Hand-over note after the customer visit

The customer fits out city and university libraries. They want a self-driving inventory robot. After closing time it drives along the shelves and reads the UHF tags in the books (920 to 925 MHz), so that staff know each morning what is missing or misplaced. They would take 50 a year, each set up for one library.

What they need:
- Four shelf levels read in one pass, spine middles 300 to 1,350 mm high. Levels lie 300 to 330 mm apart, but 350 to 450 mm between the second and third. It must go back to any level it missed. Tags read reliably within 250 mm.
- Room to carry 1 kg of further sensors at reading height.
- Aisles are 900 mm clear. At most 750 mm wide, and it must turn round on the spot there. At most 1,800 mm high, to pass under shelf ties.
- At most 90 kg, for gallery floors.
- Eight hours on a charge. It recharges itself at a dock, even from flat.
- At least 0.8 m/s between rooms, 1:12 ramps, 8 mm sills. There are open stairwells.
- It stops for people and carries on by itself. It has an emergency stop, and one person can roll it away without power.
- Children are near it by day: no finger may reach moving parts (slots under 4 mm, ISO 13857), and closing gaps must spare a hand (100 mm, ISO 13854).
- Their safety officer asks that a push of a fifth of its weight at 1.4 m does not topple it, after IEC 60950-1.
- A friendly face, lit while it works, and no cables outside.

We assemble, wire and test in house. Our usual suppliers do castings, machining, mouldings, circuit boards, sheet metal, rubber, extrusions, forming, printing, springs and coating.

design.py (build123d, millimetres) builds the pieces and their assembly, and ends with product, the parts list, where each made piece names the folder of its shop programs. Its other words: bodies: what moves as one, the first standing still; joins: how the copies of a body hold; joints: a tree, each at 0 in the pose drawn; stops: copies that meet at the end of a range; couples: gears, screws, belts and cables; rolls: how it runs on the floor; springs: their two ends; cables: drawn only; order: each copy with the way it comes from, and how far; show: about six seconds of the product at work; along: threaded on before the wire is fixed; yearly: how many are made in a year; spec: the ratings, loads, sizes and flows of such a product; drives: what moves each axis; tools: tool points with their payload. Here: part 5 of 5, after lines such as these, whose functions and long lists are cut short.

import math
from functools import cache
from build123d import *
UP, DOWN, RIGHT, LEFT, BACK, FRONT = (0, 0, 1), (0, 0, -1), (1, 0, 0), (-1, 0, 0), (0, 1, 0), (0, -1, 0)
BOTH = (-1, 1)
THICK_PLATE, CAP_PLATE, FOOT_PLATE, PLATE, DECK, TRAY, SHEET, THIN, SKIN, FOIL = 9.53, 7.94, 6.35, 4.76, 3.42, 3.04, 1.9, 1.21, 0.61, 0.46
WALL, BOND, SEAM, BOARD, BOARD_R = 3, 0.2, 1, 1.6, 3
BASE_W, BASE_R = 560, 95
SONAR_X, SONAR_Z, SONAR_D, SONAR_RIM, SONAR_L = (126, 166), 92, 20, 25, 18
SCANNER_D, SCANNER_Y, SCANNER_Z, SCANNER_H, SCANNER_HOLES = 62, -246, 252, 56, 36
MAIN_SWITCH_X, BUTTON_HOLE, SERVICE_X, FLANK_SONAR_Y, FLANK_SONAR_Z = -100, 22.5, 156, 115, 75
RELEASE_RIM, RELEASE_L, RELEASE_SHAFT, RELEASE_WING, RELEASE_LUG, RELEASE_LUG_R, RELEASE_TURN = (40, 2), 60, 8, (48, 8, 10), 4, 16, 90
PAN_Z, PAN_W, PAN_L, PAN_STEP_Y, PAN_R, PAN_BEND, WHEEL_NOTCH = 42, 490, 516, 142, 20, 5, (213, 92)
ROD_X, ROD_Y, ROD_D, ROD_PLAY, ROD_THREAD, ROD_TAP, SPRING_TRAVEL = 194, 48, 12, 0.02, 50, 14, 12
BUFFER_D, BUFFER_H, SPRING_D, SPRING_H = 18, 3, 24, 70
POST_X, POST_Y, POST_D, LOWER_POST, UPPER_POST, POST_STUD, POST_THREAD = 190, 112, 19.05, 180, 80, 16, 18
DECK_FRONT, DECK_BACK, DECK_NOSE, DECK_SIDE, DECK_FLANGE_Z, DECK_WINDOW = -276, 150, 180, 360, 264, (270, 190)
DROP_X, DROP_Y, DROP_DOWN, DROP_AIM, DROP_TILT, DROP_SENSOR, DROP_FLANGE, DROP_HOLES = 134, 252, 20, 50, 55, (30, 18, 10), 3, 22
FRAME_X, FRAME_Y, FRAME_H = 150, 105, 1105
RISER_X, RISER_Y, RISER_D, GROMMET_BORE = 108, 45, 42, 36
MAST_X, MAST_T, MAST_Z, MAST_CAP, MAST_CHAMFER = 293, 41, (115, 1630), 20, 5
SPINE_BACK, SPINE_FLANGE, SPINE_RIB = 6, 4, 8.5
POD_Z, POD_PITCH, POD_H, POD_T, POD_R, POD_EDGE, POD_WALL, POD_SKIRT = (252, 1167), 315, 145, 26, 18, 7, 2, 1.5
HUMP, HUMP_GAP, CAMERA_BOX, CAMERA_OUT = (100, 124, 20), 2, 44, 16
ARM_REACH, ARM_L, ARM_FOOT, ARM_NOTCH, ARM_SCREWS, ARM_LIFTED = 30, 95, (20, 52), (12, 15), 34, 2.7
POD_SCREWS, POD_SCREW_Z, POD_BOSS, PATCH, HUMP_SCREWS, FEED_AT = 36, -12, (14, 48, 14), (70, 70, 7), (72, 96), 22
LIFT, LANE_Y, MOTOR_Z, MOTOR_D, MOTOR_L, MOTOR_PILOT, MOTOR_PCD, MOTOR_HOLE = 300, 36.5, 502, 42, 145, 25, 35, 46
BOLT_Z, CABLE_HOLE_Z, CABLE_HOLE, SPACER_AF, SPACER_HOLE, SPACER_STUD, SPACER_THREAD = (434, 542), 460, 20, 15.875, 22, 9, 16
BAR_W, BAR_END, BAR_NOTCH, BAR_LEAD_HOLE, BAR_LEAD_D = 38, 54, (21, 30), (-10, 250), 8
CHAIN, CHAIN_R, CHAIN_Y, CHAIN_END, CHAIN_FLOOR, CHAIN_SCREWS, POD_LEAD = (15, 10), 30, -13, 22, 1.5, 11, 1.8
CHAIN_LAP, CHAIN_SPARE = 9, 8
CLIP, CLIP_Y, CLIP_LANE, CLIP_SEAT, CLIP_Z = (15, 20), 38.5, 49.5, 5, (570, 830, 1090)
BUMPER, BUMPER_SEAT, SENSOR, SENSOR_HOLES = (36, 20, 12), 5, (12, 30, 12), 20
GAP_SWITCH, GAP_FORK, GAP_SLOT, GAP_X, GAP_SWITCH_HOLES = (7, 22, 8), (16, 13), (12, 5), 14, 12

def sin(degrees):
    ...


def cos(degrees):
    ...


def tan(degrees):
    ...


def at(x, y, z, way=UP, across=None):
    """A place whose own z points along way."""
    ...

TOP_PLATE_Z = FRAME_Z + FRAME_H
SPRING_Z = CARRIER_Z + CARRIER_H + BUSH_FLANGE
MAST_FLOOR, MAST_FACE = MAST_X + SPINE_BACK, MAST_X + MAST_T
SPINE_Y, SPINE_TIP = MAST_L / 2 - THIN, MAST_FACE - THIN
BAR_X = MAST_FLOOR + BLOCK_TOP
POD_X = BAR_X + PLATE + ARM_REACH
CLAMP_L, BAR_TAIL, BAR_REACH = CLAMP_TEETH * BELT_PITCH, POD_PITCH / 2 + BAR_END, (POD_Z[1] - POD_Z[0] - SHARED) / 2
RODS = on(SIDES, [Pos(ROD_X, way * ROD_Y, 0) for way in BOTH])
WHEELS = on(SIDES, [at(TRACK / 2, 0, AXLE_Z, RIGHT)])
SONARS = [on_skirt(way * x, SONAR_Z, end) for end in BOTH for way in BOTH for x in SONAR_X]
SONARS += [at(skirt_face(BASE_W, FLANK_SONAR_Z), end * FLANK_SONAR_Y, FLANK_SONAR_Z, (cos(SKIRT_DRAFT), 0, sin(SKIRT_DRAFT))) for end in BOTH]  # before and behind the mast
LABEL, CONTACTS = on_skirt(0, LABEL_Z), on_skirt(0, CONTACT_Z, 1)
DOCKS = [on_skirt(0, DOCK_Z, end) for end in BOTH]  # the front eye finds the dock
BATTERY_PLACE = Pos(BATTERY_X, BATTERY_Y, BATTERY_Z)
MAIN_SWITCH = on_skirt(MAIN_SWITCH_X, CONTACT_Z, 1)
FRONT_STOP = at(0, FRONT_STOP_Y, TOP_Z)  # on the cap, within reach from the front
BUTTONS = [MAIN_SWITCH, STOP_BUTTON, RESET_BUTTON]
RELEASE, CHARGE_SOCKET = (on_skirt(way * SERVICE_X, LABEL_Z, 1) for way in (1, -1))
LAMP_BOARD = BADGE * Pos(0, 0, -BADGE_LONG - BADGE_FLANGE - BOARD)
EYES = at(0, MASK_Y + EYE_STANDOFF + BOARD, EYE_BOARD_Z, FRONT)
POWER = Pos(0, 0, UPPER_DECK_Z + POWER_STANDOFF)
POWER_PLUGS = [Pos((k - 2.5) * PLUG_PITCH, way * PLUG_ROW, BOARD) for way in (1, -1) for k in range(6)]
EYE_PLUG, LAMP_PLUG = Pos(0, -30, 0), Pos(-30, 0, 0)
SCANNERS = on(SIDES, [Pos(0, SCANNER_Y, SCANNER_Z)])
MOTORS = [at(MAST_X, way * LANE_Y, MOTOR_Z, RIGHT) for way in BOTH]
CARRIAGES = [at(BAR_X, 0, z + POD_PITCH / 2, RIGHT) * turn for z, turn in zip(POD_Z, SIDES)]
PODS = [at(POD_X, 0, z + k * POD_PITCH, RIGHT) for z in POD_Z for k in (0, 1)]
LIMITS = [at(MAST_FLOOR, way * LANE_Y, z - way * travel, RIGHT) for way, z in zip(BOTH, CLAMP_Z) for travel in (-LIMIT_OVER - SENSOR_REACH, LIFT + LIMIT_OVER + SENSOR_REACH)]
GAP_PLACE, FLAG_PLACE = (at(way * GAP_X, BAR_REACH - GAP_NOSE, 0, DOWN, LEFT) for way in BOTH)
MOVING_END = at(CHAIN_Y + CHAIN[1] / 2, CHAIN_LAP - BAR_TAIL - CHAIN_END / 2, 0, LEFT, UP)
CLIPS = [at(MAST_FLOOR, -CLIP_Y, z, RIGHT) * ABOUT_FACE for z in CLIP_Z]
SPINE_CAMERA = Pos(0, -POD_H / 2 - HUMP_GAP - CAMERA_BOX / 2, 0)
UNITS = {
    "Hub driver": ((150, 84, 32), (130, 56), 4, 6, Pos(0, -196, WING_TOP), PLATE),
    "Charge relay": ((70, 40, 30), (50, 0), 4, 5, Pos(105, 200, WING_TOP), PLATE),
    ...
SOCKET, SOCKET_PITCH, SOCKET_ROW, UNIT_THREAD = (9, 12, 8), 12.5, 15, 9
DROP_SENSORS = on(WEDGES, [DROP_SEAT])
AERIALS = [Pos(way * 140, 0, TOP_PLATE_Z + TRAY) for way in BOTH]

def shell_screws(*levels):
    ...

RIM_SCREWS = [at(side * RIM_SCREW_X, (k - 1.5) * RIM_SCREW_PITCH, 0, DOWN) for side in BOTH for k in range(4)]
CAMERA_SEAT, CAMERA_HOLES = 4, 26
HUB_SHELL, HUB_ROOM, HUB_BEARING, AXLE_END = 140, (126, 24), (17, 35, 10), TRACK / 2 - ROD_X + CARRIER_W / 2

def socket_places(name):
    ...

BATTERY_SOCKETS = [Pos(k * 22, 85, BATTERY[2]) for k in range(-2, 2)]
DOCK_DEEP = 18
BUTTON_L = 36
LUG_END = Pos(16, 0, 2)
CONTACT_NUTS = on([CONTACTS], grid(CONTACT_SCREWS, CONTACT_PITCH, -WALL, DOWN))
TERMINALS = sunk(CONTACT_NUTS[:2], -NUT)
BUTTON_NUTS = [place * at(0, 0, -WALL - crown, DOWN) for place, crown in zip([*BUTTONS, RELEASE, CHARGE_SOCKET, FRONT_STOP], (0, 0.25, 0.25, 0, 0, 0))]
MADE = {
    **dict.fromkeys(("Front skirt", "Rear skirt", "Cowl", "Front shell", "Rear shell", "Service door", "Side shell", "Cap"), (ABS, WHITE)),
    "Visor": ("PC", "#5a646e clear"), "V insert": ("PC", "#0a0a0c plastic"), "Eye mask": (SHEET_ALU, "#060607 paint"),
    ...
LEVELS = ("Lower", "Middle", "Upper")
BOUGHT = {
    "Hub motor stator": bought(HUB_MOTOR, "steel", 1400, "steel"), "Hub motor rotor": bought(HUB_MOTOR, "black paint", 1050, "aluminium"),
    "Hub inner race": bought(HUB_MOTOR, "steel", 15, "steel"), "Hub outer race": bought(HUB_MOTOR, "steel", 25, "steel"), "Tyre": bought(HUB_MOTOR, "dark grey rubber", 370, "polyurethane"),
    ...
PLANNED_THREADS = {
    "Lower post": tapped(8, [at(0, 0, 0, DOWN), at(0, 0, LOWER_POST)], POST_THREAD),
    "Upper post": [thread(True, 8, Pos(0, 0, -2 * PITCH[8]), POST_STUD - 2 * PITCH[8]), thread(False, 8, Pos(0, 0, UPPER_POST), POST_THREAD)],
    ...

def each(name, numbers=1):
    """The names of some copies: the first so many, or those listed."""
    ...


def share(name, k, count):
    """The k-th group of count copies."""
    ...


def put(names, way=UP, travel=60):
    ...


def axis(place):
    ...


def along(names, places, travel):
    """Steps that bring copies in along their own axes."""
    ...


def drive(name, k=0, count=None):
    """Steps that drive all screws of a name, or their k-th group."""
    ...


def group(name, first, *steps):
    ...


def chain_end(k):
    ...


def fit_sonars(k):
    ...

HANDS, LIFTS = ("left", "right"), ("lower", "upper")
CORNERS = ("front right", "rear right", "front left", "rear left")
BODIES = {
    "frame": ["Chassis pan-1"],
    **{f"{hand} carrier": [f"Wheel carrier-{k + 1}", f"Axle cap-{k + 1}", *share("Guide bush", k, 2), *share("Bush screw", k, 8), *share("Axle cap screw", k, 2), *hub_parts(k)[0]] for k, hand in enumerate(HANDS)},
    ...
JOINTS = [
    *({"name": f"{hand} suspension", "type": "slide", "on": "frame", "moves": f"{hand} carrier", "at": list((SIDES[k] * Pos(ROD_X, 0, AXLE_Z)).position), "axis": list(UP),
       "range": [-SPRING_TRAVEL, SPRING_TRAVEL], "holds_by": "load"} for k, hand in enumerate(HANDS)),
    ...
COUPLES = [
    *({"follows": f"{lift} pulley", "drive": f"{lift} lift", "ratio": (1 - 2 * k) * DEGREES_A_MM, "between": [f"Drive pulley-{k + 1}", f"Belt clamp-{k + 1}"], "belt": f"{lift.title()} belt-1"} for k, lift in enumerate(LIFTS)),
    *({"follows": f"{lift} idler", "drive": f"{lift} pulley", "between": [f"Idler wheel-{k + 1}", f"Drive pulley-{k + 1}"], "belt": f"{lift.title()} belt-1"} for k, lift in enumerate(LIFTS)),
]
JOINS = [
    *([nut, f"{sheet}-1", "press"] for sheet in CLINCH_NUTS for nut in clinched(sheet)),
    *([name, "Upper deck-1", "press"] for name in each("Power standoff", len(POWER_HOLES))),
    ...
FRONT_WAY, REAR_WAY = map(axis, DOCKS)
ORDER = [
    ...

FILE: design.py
    group("front shell", "Front shell-1", put(["Visor-1", "V insert-1"], BACK, 230), put("@badge", BACK, 230)), put("@front shell", FRONT, 260),
    group("rear shell", "Rear shell-1", put(["Stop button-1", "Reset button-1"], BACK), put(each("Button nut", (2, 3)), FRONT), put(each("Door ledge", 2), FRONT, 220)), put("@rear shell", BACK, 260),
    *drive("Shell screw"), *along(each("Side standoff", 8), shell_screws(0, 2), 20),
    put("Side shell-1", RIGHT), put("Side shell-2", LEFT), *drive("Side screw"),
    put("Service door-1", BACK), *drive("Door screw"), group("cap", "Cap-1", put("Stop button-2"), put("Button nut-6", DOWN)), put("@cap"), *drive("Top screw"),
    *(group(f"{lift} bar", f"Carriage bar-{k + 1}", put(f"Belt clamp-{k + 1}", LEFT), *drive("Clamp screw", k, 2), put(f"Limit magnet-{k + 1}", (0, 2 * k - 1, 0), 10),
            put([f"Carriage buffer-{k + 1}", f"Chain arm-{k + 1}"], LEFT), *drive("Buffer screw", k, 2), *drive("Chain arm screw", k, 2), *chain_end(k),
            *([put("Gap flag-1", LEFT), *drive("Flag screw")] if k else [put("Bar grommet-1", RIGHT, 10), put("Gap switch-1", LEFT), *drive("Gap switch screw")])) for k, lift in enumerate(LIFTS)),
    *(group(f"{lift} chain post", f"Chain post-{k + 1}", *chain_end(k + 2)) for k, lift in enumerate(LIFTS)),
    *(group(f"{lift} belt", f"Drive pulley-{k + 1}", put([f"Idler hub-{k + 1}", f"Idler wheel-{k + 1}"], RIGHT), {"put": [f"{lift.title()} belt-1"], "in_place": "wound"}) for k, lift in enumerate(LIFTS)),
    *(group(f"{lift} tensioner", f"Tensioner-{k + 1}", put(f"Idler stud-{k + 1}", LEFT, 35)) for k, lift in enumerate(LIFTS)),
    group("scanner cap", "Scanner cap-1", put("Flank scanner-1", UP, 30), *drive("Flank scanner screw")),
    group("mast", "Mast spine-1", put(["Rail-1", *each("Rail block", 4)], RIGHT),
          {**drive("Rail screw")[0], "aside": {"Rail block-1": [0, 0, 15], "Rail block-3": [0, 0, -15]}}, put(each("Bumper", 2), RIGHT), *drive("Bumper screw"),
          put(each("Limit sensor", 4), RIGHT), *drive("Limit screw"), put(each("Spine grommet", 2), RIGHT, 20),
          *(put([f"Lift motor-{n}", f"Lift shaft-{n}"], LEFT) for n in (1, 2)), *drive("Motor screw"),
          {"put": each("Pulley key", 2), "path": [[0, 0, 5], [40, 0, 0]]},
          put("@lower tensioner", RIGHT), put("@upper tensioner", RIGHT), put(each("Tensioner washer", 4), RIGHT),
          # The tensioners set the belts to 65 N a run.
          put("@lower belt", RIGHT), put("@upper belt", RIGHT), put(each("Idler nut", 2), RIGHT), {"put": each("Pulley set screw", 2), "path": [[0, 0, 14], [40, 0, 0]]}, *drive("Tensioner screw"),
          put(each("Lead clip", len(CLIPS)), RIGHT), *drive("Clip screw"), put(each("End buffer", 2), RIGHT), *drive("Buffer screw", 1, 4),
          put("@lower chain post", RIGHT), put("@upper chain post", RIGHT), *drive("Chain post screw"), put("@lower bar", RIGHT), put("@upper bar", RIGHT), *drive("Bar screw"),
          put(["Lower back strip-1", "Upper back strip-1"], LEFT, 10), put("@scanner cap", DOWN), put("Mast cap-1"), *drive("Mast cap screw"), put("Mast bracket-1", LEFT, MOTOR_L + 10)),
    put(each("Mast spacer", 4), RIGHT, 130), put("@mast", RIGHT, MOTOR_L + 30), *drive("Mast bolt"), put(share("Foot washer", 1, 2), RIGHT), *drive("Foot screw", 1, 2),
    # The leads are laid in the arms' notches before the covers close in on them.
    put(each("Pod arm", 4), RIGHT), *drive("Arm screw"),
    *(step for level in LEVELS for n in (1, 2) for step in (
        group(f"{level.lower()} cover {n}", f"{level} mast cover-{n}", put(f"{level} brush-{n}", LEFT)), put(f"@{level.lower()} cover {n}", RIGHT))),
    *drive("Mast cover screw"),
    *(step for n in range(4) for step in (
        group(f"pod {n + 1}", f"Pod housing-{n + 1}", put(f"Spine camera-{n + 1}", LEFT), *drive("Camera screw", n, 2), put(f"Pod backplate-{n + 1}", RIGHT), *drive("Housing screw", n, 4),
              put(f"Patch antenna-{n + 1}", RIGHT), put(f"Pod cover-{n + 1}", RIGHT), *drive("Pod cover screw", n, len(RIM_SCREWS))),
        put(f"@pod {n + 1}", RIGHT), put(share("Pod screw", n, 2), BACK, HUMP[0]))),
    group("rear cowl", "Rear cowl-1", put(["Left boss-2", "Right boss-2"], DOWN, 280)), put("@rear cowl", BACK, 220), *drive("Cowl screw", 1, 2), *drive("Cowl foot screw", 1, 2),
    put("Battery-1", BACK, 420), group("gate", "Battery gate-1", put("Battery pad-1", FRONT)), put("@gate", BACK, 200), *drive("Strap screw", 2, 2),
    *(group(f"bezel {n}", f"Dock bezel-{n}", put([f"Dock lens-{n}", f"Dock window-{n}"], way, 10)) for n, way in ((1, FRONT_WAY), (2, REAR_WAY))),
    group("front skirt", "Front skirt-1", *fit_sonars(0),
          put("@bezel 1", FRONT_WAY), put("Dock receiver-1", BACK, 320), *drive("Dock screw", 0, 2), put("Rating plate-1", axis(LABEL), 10)),
    put("@front skirt", FRONT, 320),
    *(group(f"contact {k + 1}", f"Charging contact-{k + 1}", put(share("Contact stud", k, 2), REAR_WAY, 30)) for k in (0, 1)),
    group("rear skirt", "Rear skirt-1", *fit_sonars(1),
          put(["Brake release-1", "Release handle-1"], axis(RELEASE), RELEASE_L + 10), put("Charge socket-1", axis(CHARGE_SOCKET)), *along(each("Button nut", (4, 5)), BUTTON_NUTS[3:], RELEASE_L + 10),
          put("Main switch-1", REAR_WAY), *along(["Button nut-1"], BUTTON_NUTS, 60), put("Contact block-1", REAR_WAY), put("@contact 1", REAR_WAY), put("@contact 2", REAR_WAY),
          *along(each("Contact nut", 4), CONTACT_NUTS, 20), *along(each("Ring terminal", 2), TERMINALS, 20), *along(each("Terminal nut", 2), TERMINALS, 20),
          put("@bezel 2", REAR_WAY), put("Dock receiver-2", FRONT, 320), *drive("Dock screw", 1, 2)),
    put("@rear skirt", BACK, 320), *drive("Skirt screw"), *drive("Skirt foot screw"),
]


def wire(d, colour, start, *moves, body="frame", loop=None, bend=4):
    """A cable in straight runs with round bends. A number is a height to go to, a pair a place in plan, a triple a point, a name the body that carries what follows;
    a socket that follows a height is entered from there. loop: the height at which it turns round in a chain. bend: its radius in diameters."""
    corners, bodies = [Vector(start)], [body]
    for move in moves:
        last = corners[-1]
        if isinstance(move, str):
            body = move
        elif isinstance(move, (int, float)):
            corners.append(Vector(last.X, last.Y, move))
        elif isinstance(move, Vector):
            corners += [Vector(move.X, move.Y, last.Z), move]
        else:
            corners.append(Vector(*move, last.Z) if len(move) == 2 else Vector(move))
        bodies += [body] * (len(corners) - len(bodies))
    runs = [b - a for a, b in zip(corners, corners[1:])]
    ways = [run.normalized() for run in runs]
    halves = [0, *(tan(a.get_angle(b) / 2) for a, b in zip(ways, ways[1:])), 0]
    room = [0.99 * run.length / (a + b) for run, a, b in zip(runs, halves, halves[1:])]
    points = [(0, corners[0], ways[0])]
    for k in range(1, len(runs)):
        back = min(2 * CHAIN_R if corners[k].Z == loop else bend * d, room[k - 1], room[k]) * halves[k]
        points += [(k, corners[k] - ways[k - 1] * back, ways[k - 1]), (k, corners[k] + ways[k] * back, ways[k])]
    points.append((len(runs), corners[-1], ways[-1]))
    return {"d": d, "finish": f"{colour} rubber", "through": [[bodies[k], [round(v, 2) for v in p], [round(v, 3) for v in w]] for k, p, w in points]}


def socket(name, k):
    return (UNITS[name][4] * socket_places(name)[k] * Pos(0, 0, SOCKET[2])).position


def plug(k):
    return (POWER * POWER_PLUGS[k]).position


def cell(k):
    return (BATTERY_PLACE * BATTERY_SOCKETS[k] * Pos(0, 0, -SOCKET[2])).position


def behind(place, depth=0):
    return tuple((place * Pos(0, 0, -depth)).position)


def riser(side, lane):
    """Twelve outer lanes and six inner ones in each grommet: power rises on the left, signals on the right."""
    r, angle = (12, 30 * lane) if lane < 12 else (5.5, 60 * lane)
    return side * RISER_X + r * cos(angle), RISER_Y + r * sin(angle)


def mast_lane(way, lane):
    return way * (LANE_Y + 5 * cos(45 * lane)), CABLE_HOLE_Z + 5 * sin(45 * lane)


# Heights of the cross runs: in the base, over the deck, over the lower tray, and under and over the upper one
BASE_RUN, DECK_RUN, LOWER_RUN, HUNG_RUN, UPPER_RUN, WING_GAP_Y, SCANNER_LEAD_Z = 192, 420, 700, 965, 1200, 268, 262
POD_LEAD_X, BAR_LANE, LEAD_TURN, LEAD_BACK, HUB_LEAD, BOWDEN = BAR_X + PLATE + 1.2, 24, 44, POD_X - 17, 5.5, 4


def sensor_lead(start, k):
    return wire(3, "grey", start, (start[0], math.copysign(WING_GAP_Y, start[1])), BASE_RUN - 12 + 3 * k, riser(1, k + 3), DECK_RUN - 40 + 3 * k, socket("Base controller", k + 1))


def flank_lead(k):
    start = behind(SONARS[8 + k], SONAR_L)
    gap = BOTH[k] * (ROD_Y + POST_Y) / 2
    return wire(3, "grey", start, (PAN_W / 2, start[1]), BASE_RUN + 10, (POST_X + 25, gap), (POST_X - 35, gap), riser(1, k), DECK_RUN + 20 + 4 * k, socket("Base controller", 20 + k))


def hub_lead(k):
    """It shares the axle's bore with the brake's release cable."""
    x, _, z = behind(WHEELS[k], AXLE_END)
    return wire(HUB_LEAD, "black", (x, -BOWDEN / 2, z), "frame", (x * 0.84, -BOWDEN / 2), BASE_RUN + 18, socket("Hub driver", 3 - 3 * k), body=f"{HANDS[k]} carrier")


def release_cable(k):
    """A Bowden cable from the brake release to a hub's brake, with slack for the suspension and for drawing off the rear skirt."""
    x, _, z = behind(WHEELS[k], AXLE_END)
    start, turn = (behind(RELEASE * Pos(5 * BOTH[k], 0, 0), RELEASE_L + out) for out in (0, 20))
    down, run = (math.copysign(DECK_WINDOW[0] / 2, x), HUB_LEAD / 2), BASE_RUN + 4 - 8 * k
    over = [(turn[0] - 8, POST_Y + 30, run), (down[0], POST_Y - 20, run)] if k == 0 else [(turn[0] - 30, POST_Y + 45, run), (down[0], POST_Y + 30, run)]
    return wire(BOWDEN, "black", start, turn, *over, down, z, f"{HANDS[k]} carrier", (x, down[1], z), bend=10)


def flank_scanner_lead():
    y, z = mast_lane(1, 6)
    start = behind(UNITS["Flank scanner"][4] * at(0, -UNITS["Flank scanner"][0][1] / 2, MAST_CAP / 3))
    return wire(3, "yellow", start, (MAST_FLOOR + 2, 10), (MAST_FLOOR + 2, CLIP_LANE), z - 30, (MAST_FLOOR + 14, y, z - 14), z, (FRAME_X - 30, y), riser(1, 16), LOWER_RUN - 24, socket("Field controller", 3))


def scanner_lead(d, colour, k, x, *moves):
    start, bend = (tuple((SCANNERS[k] * Pos(x, y, SCANNER_LEAD_Z - SCANNER_Z)).position) for y in (SCANNER_D / 2, 70))
    return wire(d, colour, start, bend, *moves)


def carried(k, x, y, z=0):
    return tuple((CARRIAGES[k] * Pos(x, y, z)).position)


def chain_turn(k, out=0):
    """The height at which a chain turns round, beyond the short end of its carriage."""
    return carried(k, 0, MOVING_END.position.Y - CHAIN_END / 2 - CHAIN_SPARE - CHAIN_R - out)[2]


def chain(k):
    end = MOVING_END.position.Y - CHAIN_END / 2
    moving = carried(k, CHAIN_Y, end)
    return wire(CHAIN[1], "black", carried(k, CHAIN_Y + 2 * CHAIN_R, end + LIFT / 2), chain_turn(k), moving[:2], f"{LIFTS[k]} carriage", moving, loop=chain_turn(k))


def through_chain(k, lane, layer, row):
    """From the tower through the mast's bracket and a chain to the side of a carriage; layer and row (-1 to 1) give its place in the bundle."""
    way, out, link = 1 - 2 * k, row * POD_LEAD / 2, MOVING_END.position.Y + CHAIN_END / 2
    y, z = mast_lane(way, lane)
    fixed, moving = carried(k, CHAIN_Y + 2 * CHAIN_R + out, link + LIFT / 2 + 15, 3.5 * layer), carried(k, CHAIN_Y - out, link + 3, 3.5 * layer)
    clips = [(SPINE_TIP - 0.4 - POD_LEAD + layer * POD_LEAD / 2, -CLIP_LANE - out), fixed[2] - 50, fixed] if k else [fixed[:2]]
    beside = carried(k, -BAR_LANE - out, BAR_NOTCH[1] - BAR_TAIL - 1, PLATE + POD_LEAD * layer)
    return [z, (FRAME_X - 10, y), (MAST_FLOOR + 12, y), *clips, chain_turn(k, out), moving[:2], f"{LIFTS[k]} carriage", moving, beside]


def pod_lead(n, camera):
    """A chain-rated RG178 coax from the reader or micro-coax USB lead from the computer, with a plug at each end. It crosses the slot in the arm's notch that faces the pair's other pod."""
    k, high, middle = n // 2, n % 2, PODS[n].position.Z
    side, row, lens = 1 - 2 * high, 1 if high != k else -1, middle + SPINE_CAMERA.position.Y
    source = (socket("Computer", 7 + n), LOWER_RUN - 30 + 3 * n) if camera else (socket("RFID reader", 2 + n), HUNG_RUN - 25 - 3 * n)
    lane, out = (1 - 2 * camera) * POD_LEAD / 2, middle + side * (ARM_FOOT[1] / 2 + ARM_NOTCH[0] / 3 + 2 * POD_LEAD * camera)
    if camera:
        ends = [(LEAD_BACK, -FEED_AT), lens + CAMERA_BOX / 2, (POD_X + CAMERA_SEAT - BOARD, 0, lens)]
    else:
        ends = [(LEAD_BACK, FEED_AT), middle, (POD_X + SHEET - 9, FEED_AT)]
    run = through_chain(k, 2 * high + camera - 1, 2 * camera - 1, row)
    return wire(POD_LEAD, "black" if camera else "brown", *source, riser(1, 8 + n if camera else n), *run, (POD_LEAD_X, run[-1][1], out + side * LEAD_TURN),
                (POD_LEAD_X, lane), (POD_LEAD_X, 0, out), (LEAD_BACK, 0), *ends, loop=chain_turn(k, row * POD_LEAD / 2), bend=3.3)


def gap_lead():
    over_hole, under_hole = (carried(0, *BAR_LEAD_HOLE, z) for z in (POD_LEAD_X + 1 - BAR_X, -GAP_SWITCH[2] / 2))
    return wire(2.2, "grey", socket("Lift driver", 9), *through_chain(0, 5, 0, 1), over_hole[2], over_hole, under_hole,
                behind(CARRIAGES[0] * GAP_PLACE * Pos(0, -GAP_SWITCH[1] / 2, GAP_SWITCH[2] / 2)), loop=chain_turn(0, POD_LEAD / 2))


def limit_lead(n):
    way, sensor = BOTH[n // 2], LIMITS[n].position
    y, z = mast_lane(way, 3 + n % 2)
    x, edge = MAST_FLOOR + 2 + 2.4 * (n % 2), way * (SPINE_Y - SPINE_FLANGE - 2.4)
    return wire(2.2, "grey", (x, sensor.Y + way * SENSOR[0] / 2, sensor.Z), (x, edge), CABLE_HOLE_Z + 20, (x + 6, way * (LANE_Y + 11), z + 7), (x + 6, y, z), (FRAME_X - 30, y), socket("Lift driver", (0, 1, 6, 7)[n]))


# Supply rails
#   Battery 25.6 V (20 to 29.2), 32 Ah, 40 A for 10 s -> 30 A main fuse; the main switch enables its discharge side.
#   Charge rail 29.2 V, 6 A: rear contacts (1.5 mm2) -> charge relay -> its 10 A fuse -> the battery's charge port (2 x 2.5 mm2); the charge socket (1.5 mm2) joins behind the relay's contact.
#     The dock itself feeds the relay's coil, so a flat or switched-off robot charges too. Ideal diodes keep contacts and socket dead, and the base controller only reads the relay's state.
#   Drive rail 20 to 29.2 V, 30 A: main fuse -> contactor -> hub driver (2 x 4 mm2) and lift driver (2 x 2.5 mm2); both charge their capacitors through a soft start.
#   Power board: 10 A fuse beside the main fuse -> two-pin VH plug -> 5 A fuse -> three converters. Each rail has its own plug, and no plug goes into a header of higher voltage.
#     24 V regulated, 2.5 A, two-pin Micro-Fit: computer 1 A, base controller 0.2 A, safety relay with contactor coil, field controller and flank scanner 0.4 A, each driver's logic, encoders and sensors 0.12 A.
#     12 V, 3 A, three-pin XH: RFID reader 1 A, two laser scanners 0.5 A, network switch 0.2 A, fan 0.15 A.
#     5 V, 3 A, four-pin XH: eye board 0.35 A, badge lamp 0.05 A.
# Drivers and inputs
#   Hub motors (6 A rated, 15 A peak), their brakes (0.2 A to hold open), Hall sensors and encoders: hub driver, by one hybrid lead through each axle.
#   Lift motors (2.2 A rated, 4.5 A peak), their brakes and encoders: lift driver, by one hybrid lead each. Four limit sensors and the gap switch: the lift driver's inputs.
#     Peak current serves only for starting: at speed, 50 N over the carriage's weight trips the driver, and the lift backs off.
#   Ten sonars, four drop sensors, two dock receivers, charge relay, battery data, the state of both stops: base controller, which also runs both drivers over CAN.
#   Four antennas: RFID reader, by coax. Four spine cameras, depth camera, speaker, two aerials: computer. Reader, both laser scanners and computer meet at the network switch.
# Stops; the drivers' logic stays fed in both, so odometry and lift heights are kept
#   Emergency stop: both stop buttons (two channels each) and reset button -> safety relay. One channel drops the contactor, the other takes the torque off both drivers through the field controller,
#     and all four brakes close until the reset button is pressed. The wheels' 6 N m each stop the robot at 1.76 m/s2, and hold it on a 1:12 ramp, which asks for 2.8.
#   Protective stop: front, rear and flank scanner -> field controller. The drivers brake wheels and lifts under power and then lose their torque, the contactor stays in, and all goes on 2 s after the field is clear.
#     From the wheels' speeds the controller picks the fields: only the way of travel, so that the robot can leave an obstacle; all round for a turn; the mast's flank, to just short of the books, while a lift moves;
#     and a rear field that ends inside the contacts' face, below 0.1 m/s while the rear receiver sees the dock.
#   Brake release: a quarter turn of the handle on the rear skirt draws both wheel brakes open by cable, with no power, and its switch holds the protective stop. The robot then rolls with about 20 N.
# Stair edges: from 0.5 m/s it stops in 111 mm, within the drop sensors' 128 at either end, down to a floor friction of 0.3. It goes faster only forward, and only while the depth camera,
#   which sees the floor from 0.95 m ahead, finds it clear; from 1 m/s it stops in 390 mm.
#   For 300 mm after a reversal or a turn on the spot, until the castors trail, it keeps to 0.3 m/s and stops in 46 mm.
CABLES = [
    wire(8, "red", cell(3), BASE_RUN, riser(-1, 2), DECK_RUN + 20, socket("Main fuse", 2)),
    wire(8, "red", socket("Main fuse", 1), DECK_RUN - 5, socket("Contactor", 3)),
    wire(6, "red", socket("Main fuse", 0), DECK_RUN - 30, plug(0)),
    wire(8, "red", socket("Contactor", 1), DECK_RUN + 8, riser(-1, 8), BASE_RUN + 4, socket("Hub driver", 1)),
    wire(7, "red", socket("Contactor", 2), DECK_RUN + 32, socket("Lift driver", 4)),
    wire(4, "yellow", socket("Safety relay", 0), LOWER_RUN - 20, riser(-1, 4), DECK_RUN + 45, socket("Contactor", 0)),
    wire(4, "yellow", socket("Safety relay", 4), LOWER_RUN - 26, socket("Field controller", 0)),
    *(scanner_lead(4, "yellow", k, 0, riser(-1, 13 + k), LOWER_RUN + 16 + 6 * k, socket("Field controller", 1 + k)) for k in (0, 1)),
    flank_scanner_lead(),
    wire(5, "yellow", socket("Field controller", 4), LOWER_RUN + 28, riser(-1, 16), BASE_RUN + 12, socket("Hub driver", 4)),
    wire(4, "yellow", socket("Field controller", 5), LOWER_RUN + 34, riser(-1, 17), DECK_RUN + 2, socket("Lift driver", 8)),
    wire(3, "violet", socket("Field controller", 6), LOWER_RUN - 6, riser(1, 15), DECK_RUN + 30, socket("Base controller", 22)),
    wire(3, "yellow", behind(RELEASE * Pos(0, -5, 0), RELEASE_L), behind(RELEASE * Pos(0, -5, 0), RELEASE_L + 14), BASE_RUN + 10, riser(1, 12), LOWER_RUN + 22, socket("Field controller", 7)),
    *(release_cable(k) for k in (0, 1)),
    *(hub_lead(k) for k in (0, 1)),
    *(wire(6, "black", behind(MOTORS[k], MOTOR_L), socket("Lift driver", 2 + 3 * k)) for k in (0, 1)),
    *(wire(3, colour, behind(lug * LUG_END), behind(lug * LUG_END * Pos(14, 0, 0)), (15, PAN_L / 2 - 10 * k), BASE_RUN - 20 + 6 * k, socket("Charge relay", k))
      for k, (lug, colour) in enumerate(zip(TERMINALS, ("black", "red")))),
    wire(6, "red", behind(CHARGE_SOCKET, BUTTON_L), behind(CHARGE_SOCKET, BUTTON_L + 26), BASE_RUN + 10, socket("Charge relay", 4)),
    wire(6, "red", socket("Charge relay", 2), BASE_RUN + 6, cell(0)),
    wire(3, "violet", socket("Charge relay", 3), BASE_RUN - 12, riser(1, 17), DECK_RUN + 6, socket("Base controller", 18)),
    wire(4, "red", behind(MAIN_SWITCH, BUTTON_L), (MAIN_SWITCH_X, PAN_L / 2 - 30), BASE_RUN + 14, cell(1)),
    wire(4, "red", plug(1), DECK_RUN - 45, riser(-1, 0), LOWER_RUN - 35, socket("Computer", 0)),
    wire(3, "red", plug(2), DECK_RUN - 20, riser(-1, 1), LOWER_RUN - 12, socket("Safety relay", 1)),
    wire(3, "red", plug(3), DECK_RUN - 14, socket("Base controller", 19)),
    wire(3, "red", plug(4), DECK_RUN - 58, riser(-1, 12), BASE_RUN - 4, socket("Hub driver", 5)),
    wire(3, "red", plug(5), DECK_RUN - 42, socket("Lift driver", 10)),
    wire(4, "orange", plug(6), DECK_RUN - 52, riser(-1, 10), HUNG_RUN - 10, socket("RFID reader", 0)),
    wire(3, "orange", plug(7), DECK_RUN - 38, riser(-1, 11), HUNG_RUN, socket("Network switch", 0)),
    wire(2.5, "orange", plug(8), DECK_RUN - 26, riser(-1, 6), HUNG_RUN + 10, (UNITS["Fan"][4] * Pos(-26, 16, UNITS["Fan"][0][2])).position),
    *(scanner_lead(3, "orange", k, -5, riser(-1, 5 + 10 * k), DECK_RUN - 8 + 4 * k, plug(9) + Vector(4 * k - 2, 0, 0)) for k in (0, 1)),
    wire(4, "black", behind(EYES * EYE_PLUG), (0, -FRAME_Y), riser(-1, 7), DECK_RUN + 52, plug(10)),
    wire(4, "black", behind(LAMP_BOARD * LAMP_PLUG), (LAMP_PLUG.position.X, -FRAME_Y), riser(-1, 9), DECK_RUN + 58, plug(11)),
    *(wire(4, "yellow", behind(button, BUTTON_L), (0, FRAME_Y), riser(-1, 2 + k), LOWER_RUN + 8 * k, socket("Safety relay", 2 + k)) for k, button in enumerate(BUTTONS[1:])),
    wire(4, "yellow", behind(FRONT_STOP, BUTTON_L), TOP_PLATE_Z + 12, (0, 60), UPPER_RUN + 160, riser(-1, 1), LOWER_RUN + 42, socket("Safety relay", 5)),
    *(sensor_lead(start, k) for k, start in enumerate([*(behind(sonar, SONAR_L) for sonar in SONARS[:8]), *(behind(dock, WALL + DOCK_DEEP) for dock in DOCKS),
                                                       *(behind(drop * Pos(0, DROP_SENSOR[1] / 2 + 1, DROP_SENSOR[2] - 2)) for drop in DROP_SENSORS)])),
    *(flank_lead(k) for k in (0, 1)),
    wire(4, "violet", socket("Hub driver", 2), BASE_RUN + 24, riser(1, 11), DECK_RUN - 16, socket("Base controller", 15)),
    wire(3, "violet", cell(2), BASE_RUN + 20, riser(1, 2), DECK_RUN - 10, socket("Base controller", 16)),
    wire(4, "violet", socket("Lift driver", 3), DECK_RUN - 48, socket("Base controller", 0)),
    wire(4, "grey", socket("Base controller", 17), DECK_RUN + 14, riser(1, 7), LOWER_RUN - 40, socket("Computer", 6)),
    *(scanner_lead(4, "green", k, 5, (RISER_X, RISER_Y) if k else riser(1, 12), HUNG_RUN - 6 * k, socket("Network switch", 3 + k)) for k in (0, 1)),
    wire(4, "green", socket("Computer", 5), LOWER_RUN - 12, riser(1, 4), HUNG_RUN - 12, socket("Network switch", 2)),
    wire(4, "green", socket("RFID reader", 1), HUNG_RUN - 18, socket("Network switch", 1)),
    *(wire(3, "black", behind(UNITS[name][4]), behind(UNITS[name][4], 60), riser(1, 5 + k), LOWER_RUN + 5 * k, socket("Computer", 3 + k)) for k, name in enumerate(("Depth camera", "Speaker"))),
    *(wire(2.5, "brown", behind(aerial * Pos(-way * 15, 0, 0), -9), (way * 60, 0), UPPER_RUN + 4 * k, riser(1, 13 + k), LOWER_RUN + 12 + 4 * k, socket("Computer", 1 + k)) for k, (way, aerial) in enumerate(zip(BOTH, AERIALS))),
    *(chain(k) for k in (0, 1)),
    *(pod_lead(n, camera) for n in range(4) for camera in (0, 1)),
    *(limit_lead(n) for n in range(4)), gap_lead(),
]

product = {
    "name": "Library inventory robot",
    "yearly": 50,
    "pieces": {
        **{name: {"folder": name.lower().replace(" ", "_"), "material": material, "finish": finish, **({"threads": PLANNED_THREADS[name]} if name in PLANNED_THREADS else {})}
           for name, (material, finish) in MADE.items()},
        **BOUGHT,
    },
    "bodies": BODIES,
    "joins": JOINS,
    "joints": JOINTS,
    "stops": [*({"joint": f"{hand} suspension", "at": way * SPRING_TRAVEL, "between": [f"Guide bush-{2 * k + 1}", f"Wheel buffer-{2 * k + 3 + 2 * way}"]} for k, hand in enumerate(HANDS) for way in BOTH),
              *({"joint": "brake release", "at": end, "between": ["Release handle-1", "Brake release-1"]} for end in (0, RELEASE_TURN))],
    "couples": COUPLES,
    "springs": [{"copy": name, "from": ["frame", list((rod * Pos(0, 0, SPRING_Z + SPRING_H)).position)], "to": [f"{HANDS[k // 2]} carrier", list((rod * Pos(0, 0, SPRING_Z)).position)]}
                for k, (rod, name) in enumerate(zip(RODS, each("Heavy wheel spring", 2) + each("Wheel spring", 2)))],
    "rolls": {"along": list(FRONT), "wheels": [*([f"{hand} wheel", f"Tyre-{k + 1}"] for k, hand in enumerate(HANDS)), *([f"{corner} castor", f"Castor wheel-{k + 1}"] for k, corner in enumerate(CORNERS))]},
    "drives": [
        *({"joint": f"{hand} wheel", "by": [f"Hub motor stator-{k + 1}", f"Hub motor rotor-{k + 1}"], "rated": 5, "peak": 12, "speed": 672, "brake": True} for k, hand in enumerate(HANDS)),
        # 0.125 N m through 10:1 at 85% gives 1.06 N m, or 67 N at the belt.
        *({"joint": f"{lift} lift", "by": [f"Lift motor-{k + 1}", f"Lift shaft-{k + 1}"], "rated": 63, "peak": 125, "speed": 100, "brake": True} for k, lift in enumerate(LIFTS)),
    ],
    # It carries no load; the kilogram is what each lift can carry in further sensors, though nothing holds them yet.
    "tools": [{"on": f"Pod backplate-{n + 1}", "at": list((PODS[n] * Pos(0, 0, POD_T)).position), "payload_kg": 1} for n in (0, 3)],
    "cables": CABLES,
    "order": ORDER,
    "show": [
        {"light": True, "seconds": 0.3},
        {"move": {"roll": 600}, "seconds": 1.5},
        {"move": {"lower lift": LIFT}, "seconds": 1},
        {"move": {"roll": 0}, "seconds": 1.5},
        {"move": {"lower lift": 0, "upper lift": -LIFT}, "seconds": 1},
        {"move": {"roll": 400, "upper lift": 0}, "seconds": 1.2},
    ],
    "spec": {"grams": 70000, "size": [POD_X + POD_T - POD_SKIRT + BASE_W / 2, None, MAST_Z[1]], "volts": 25.6, "watts": 80, "run_hours": 8},
}
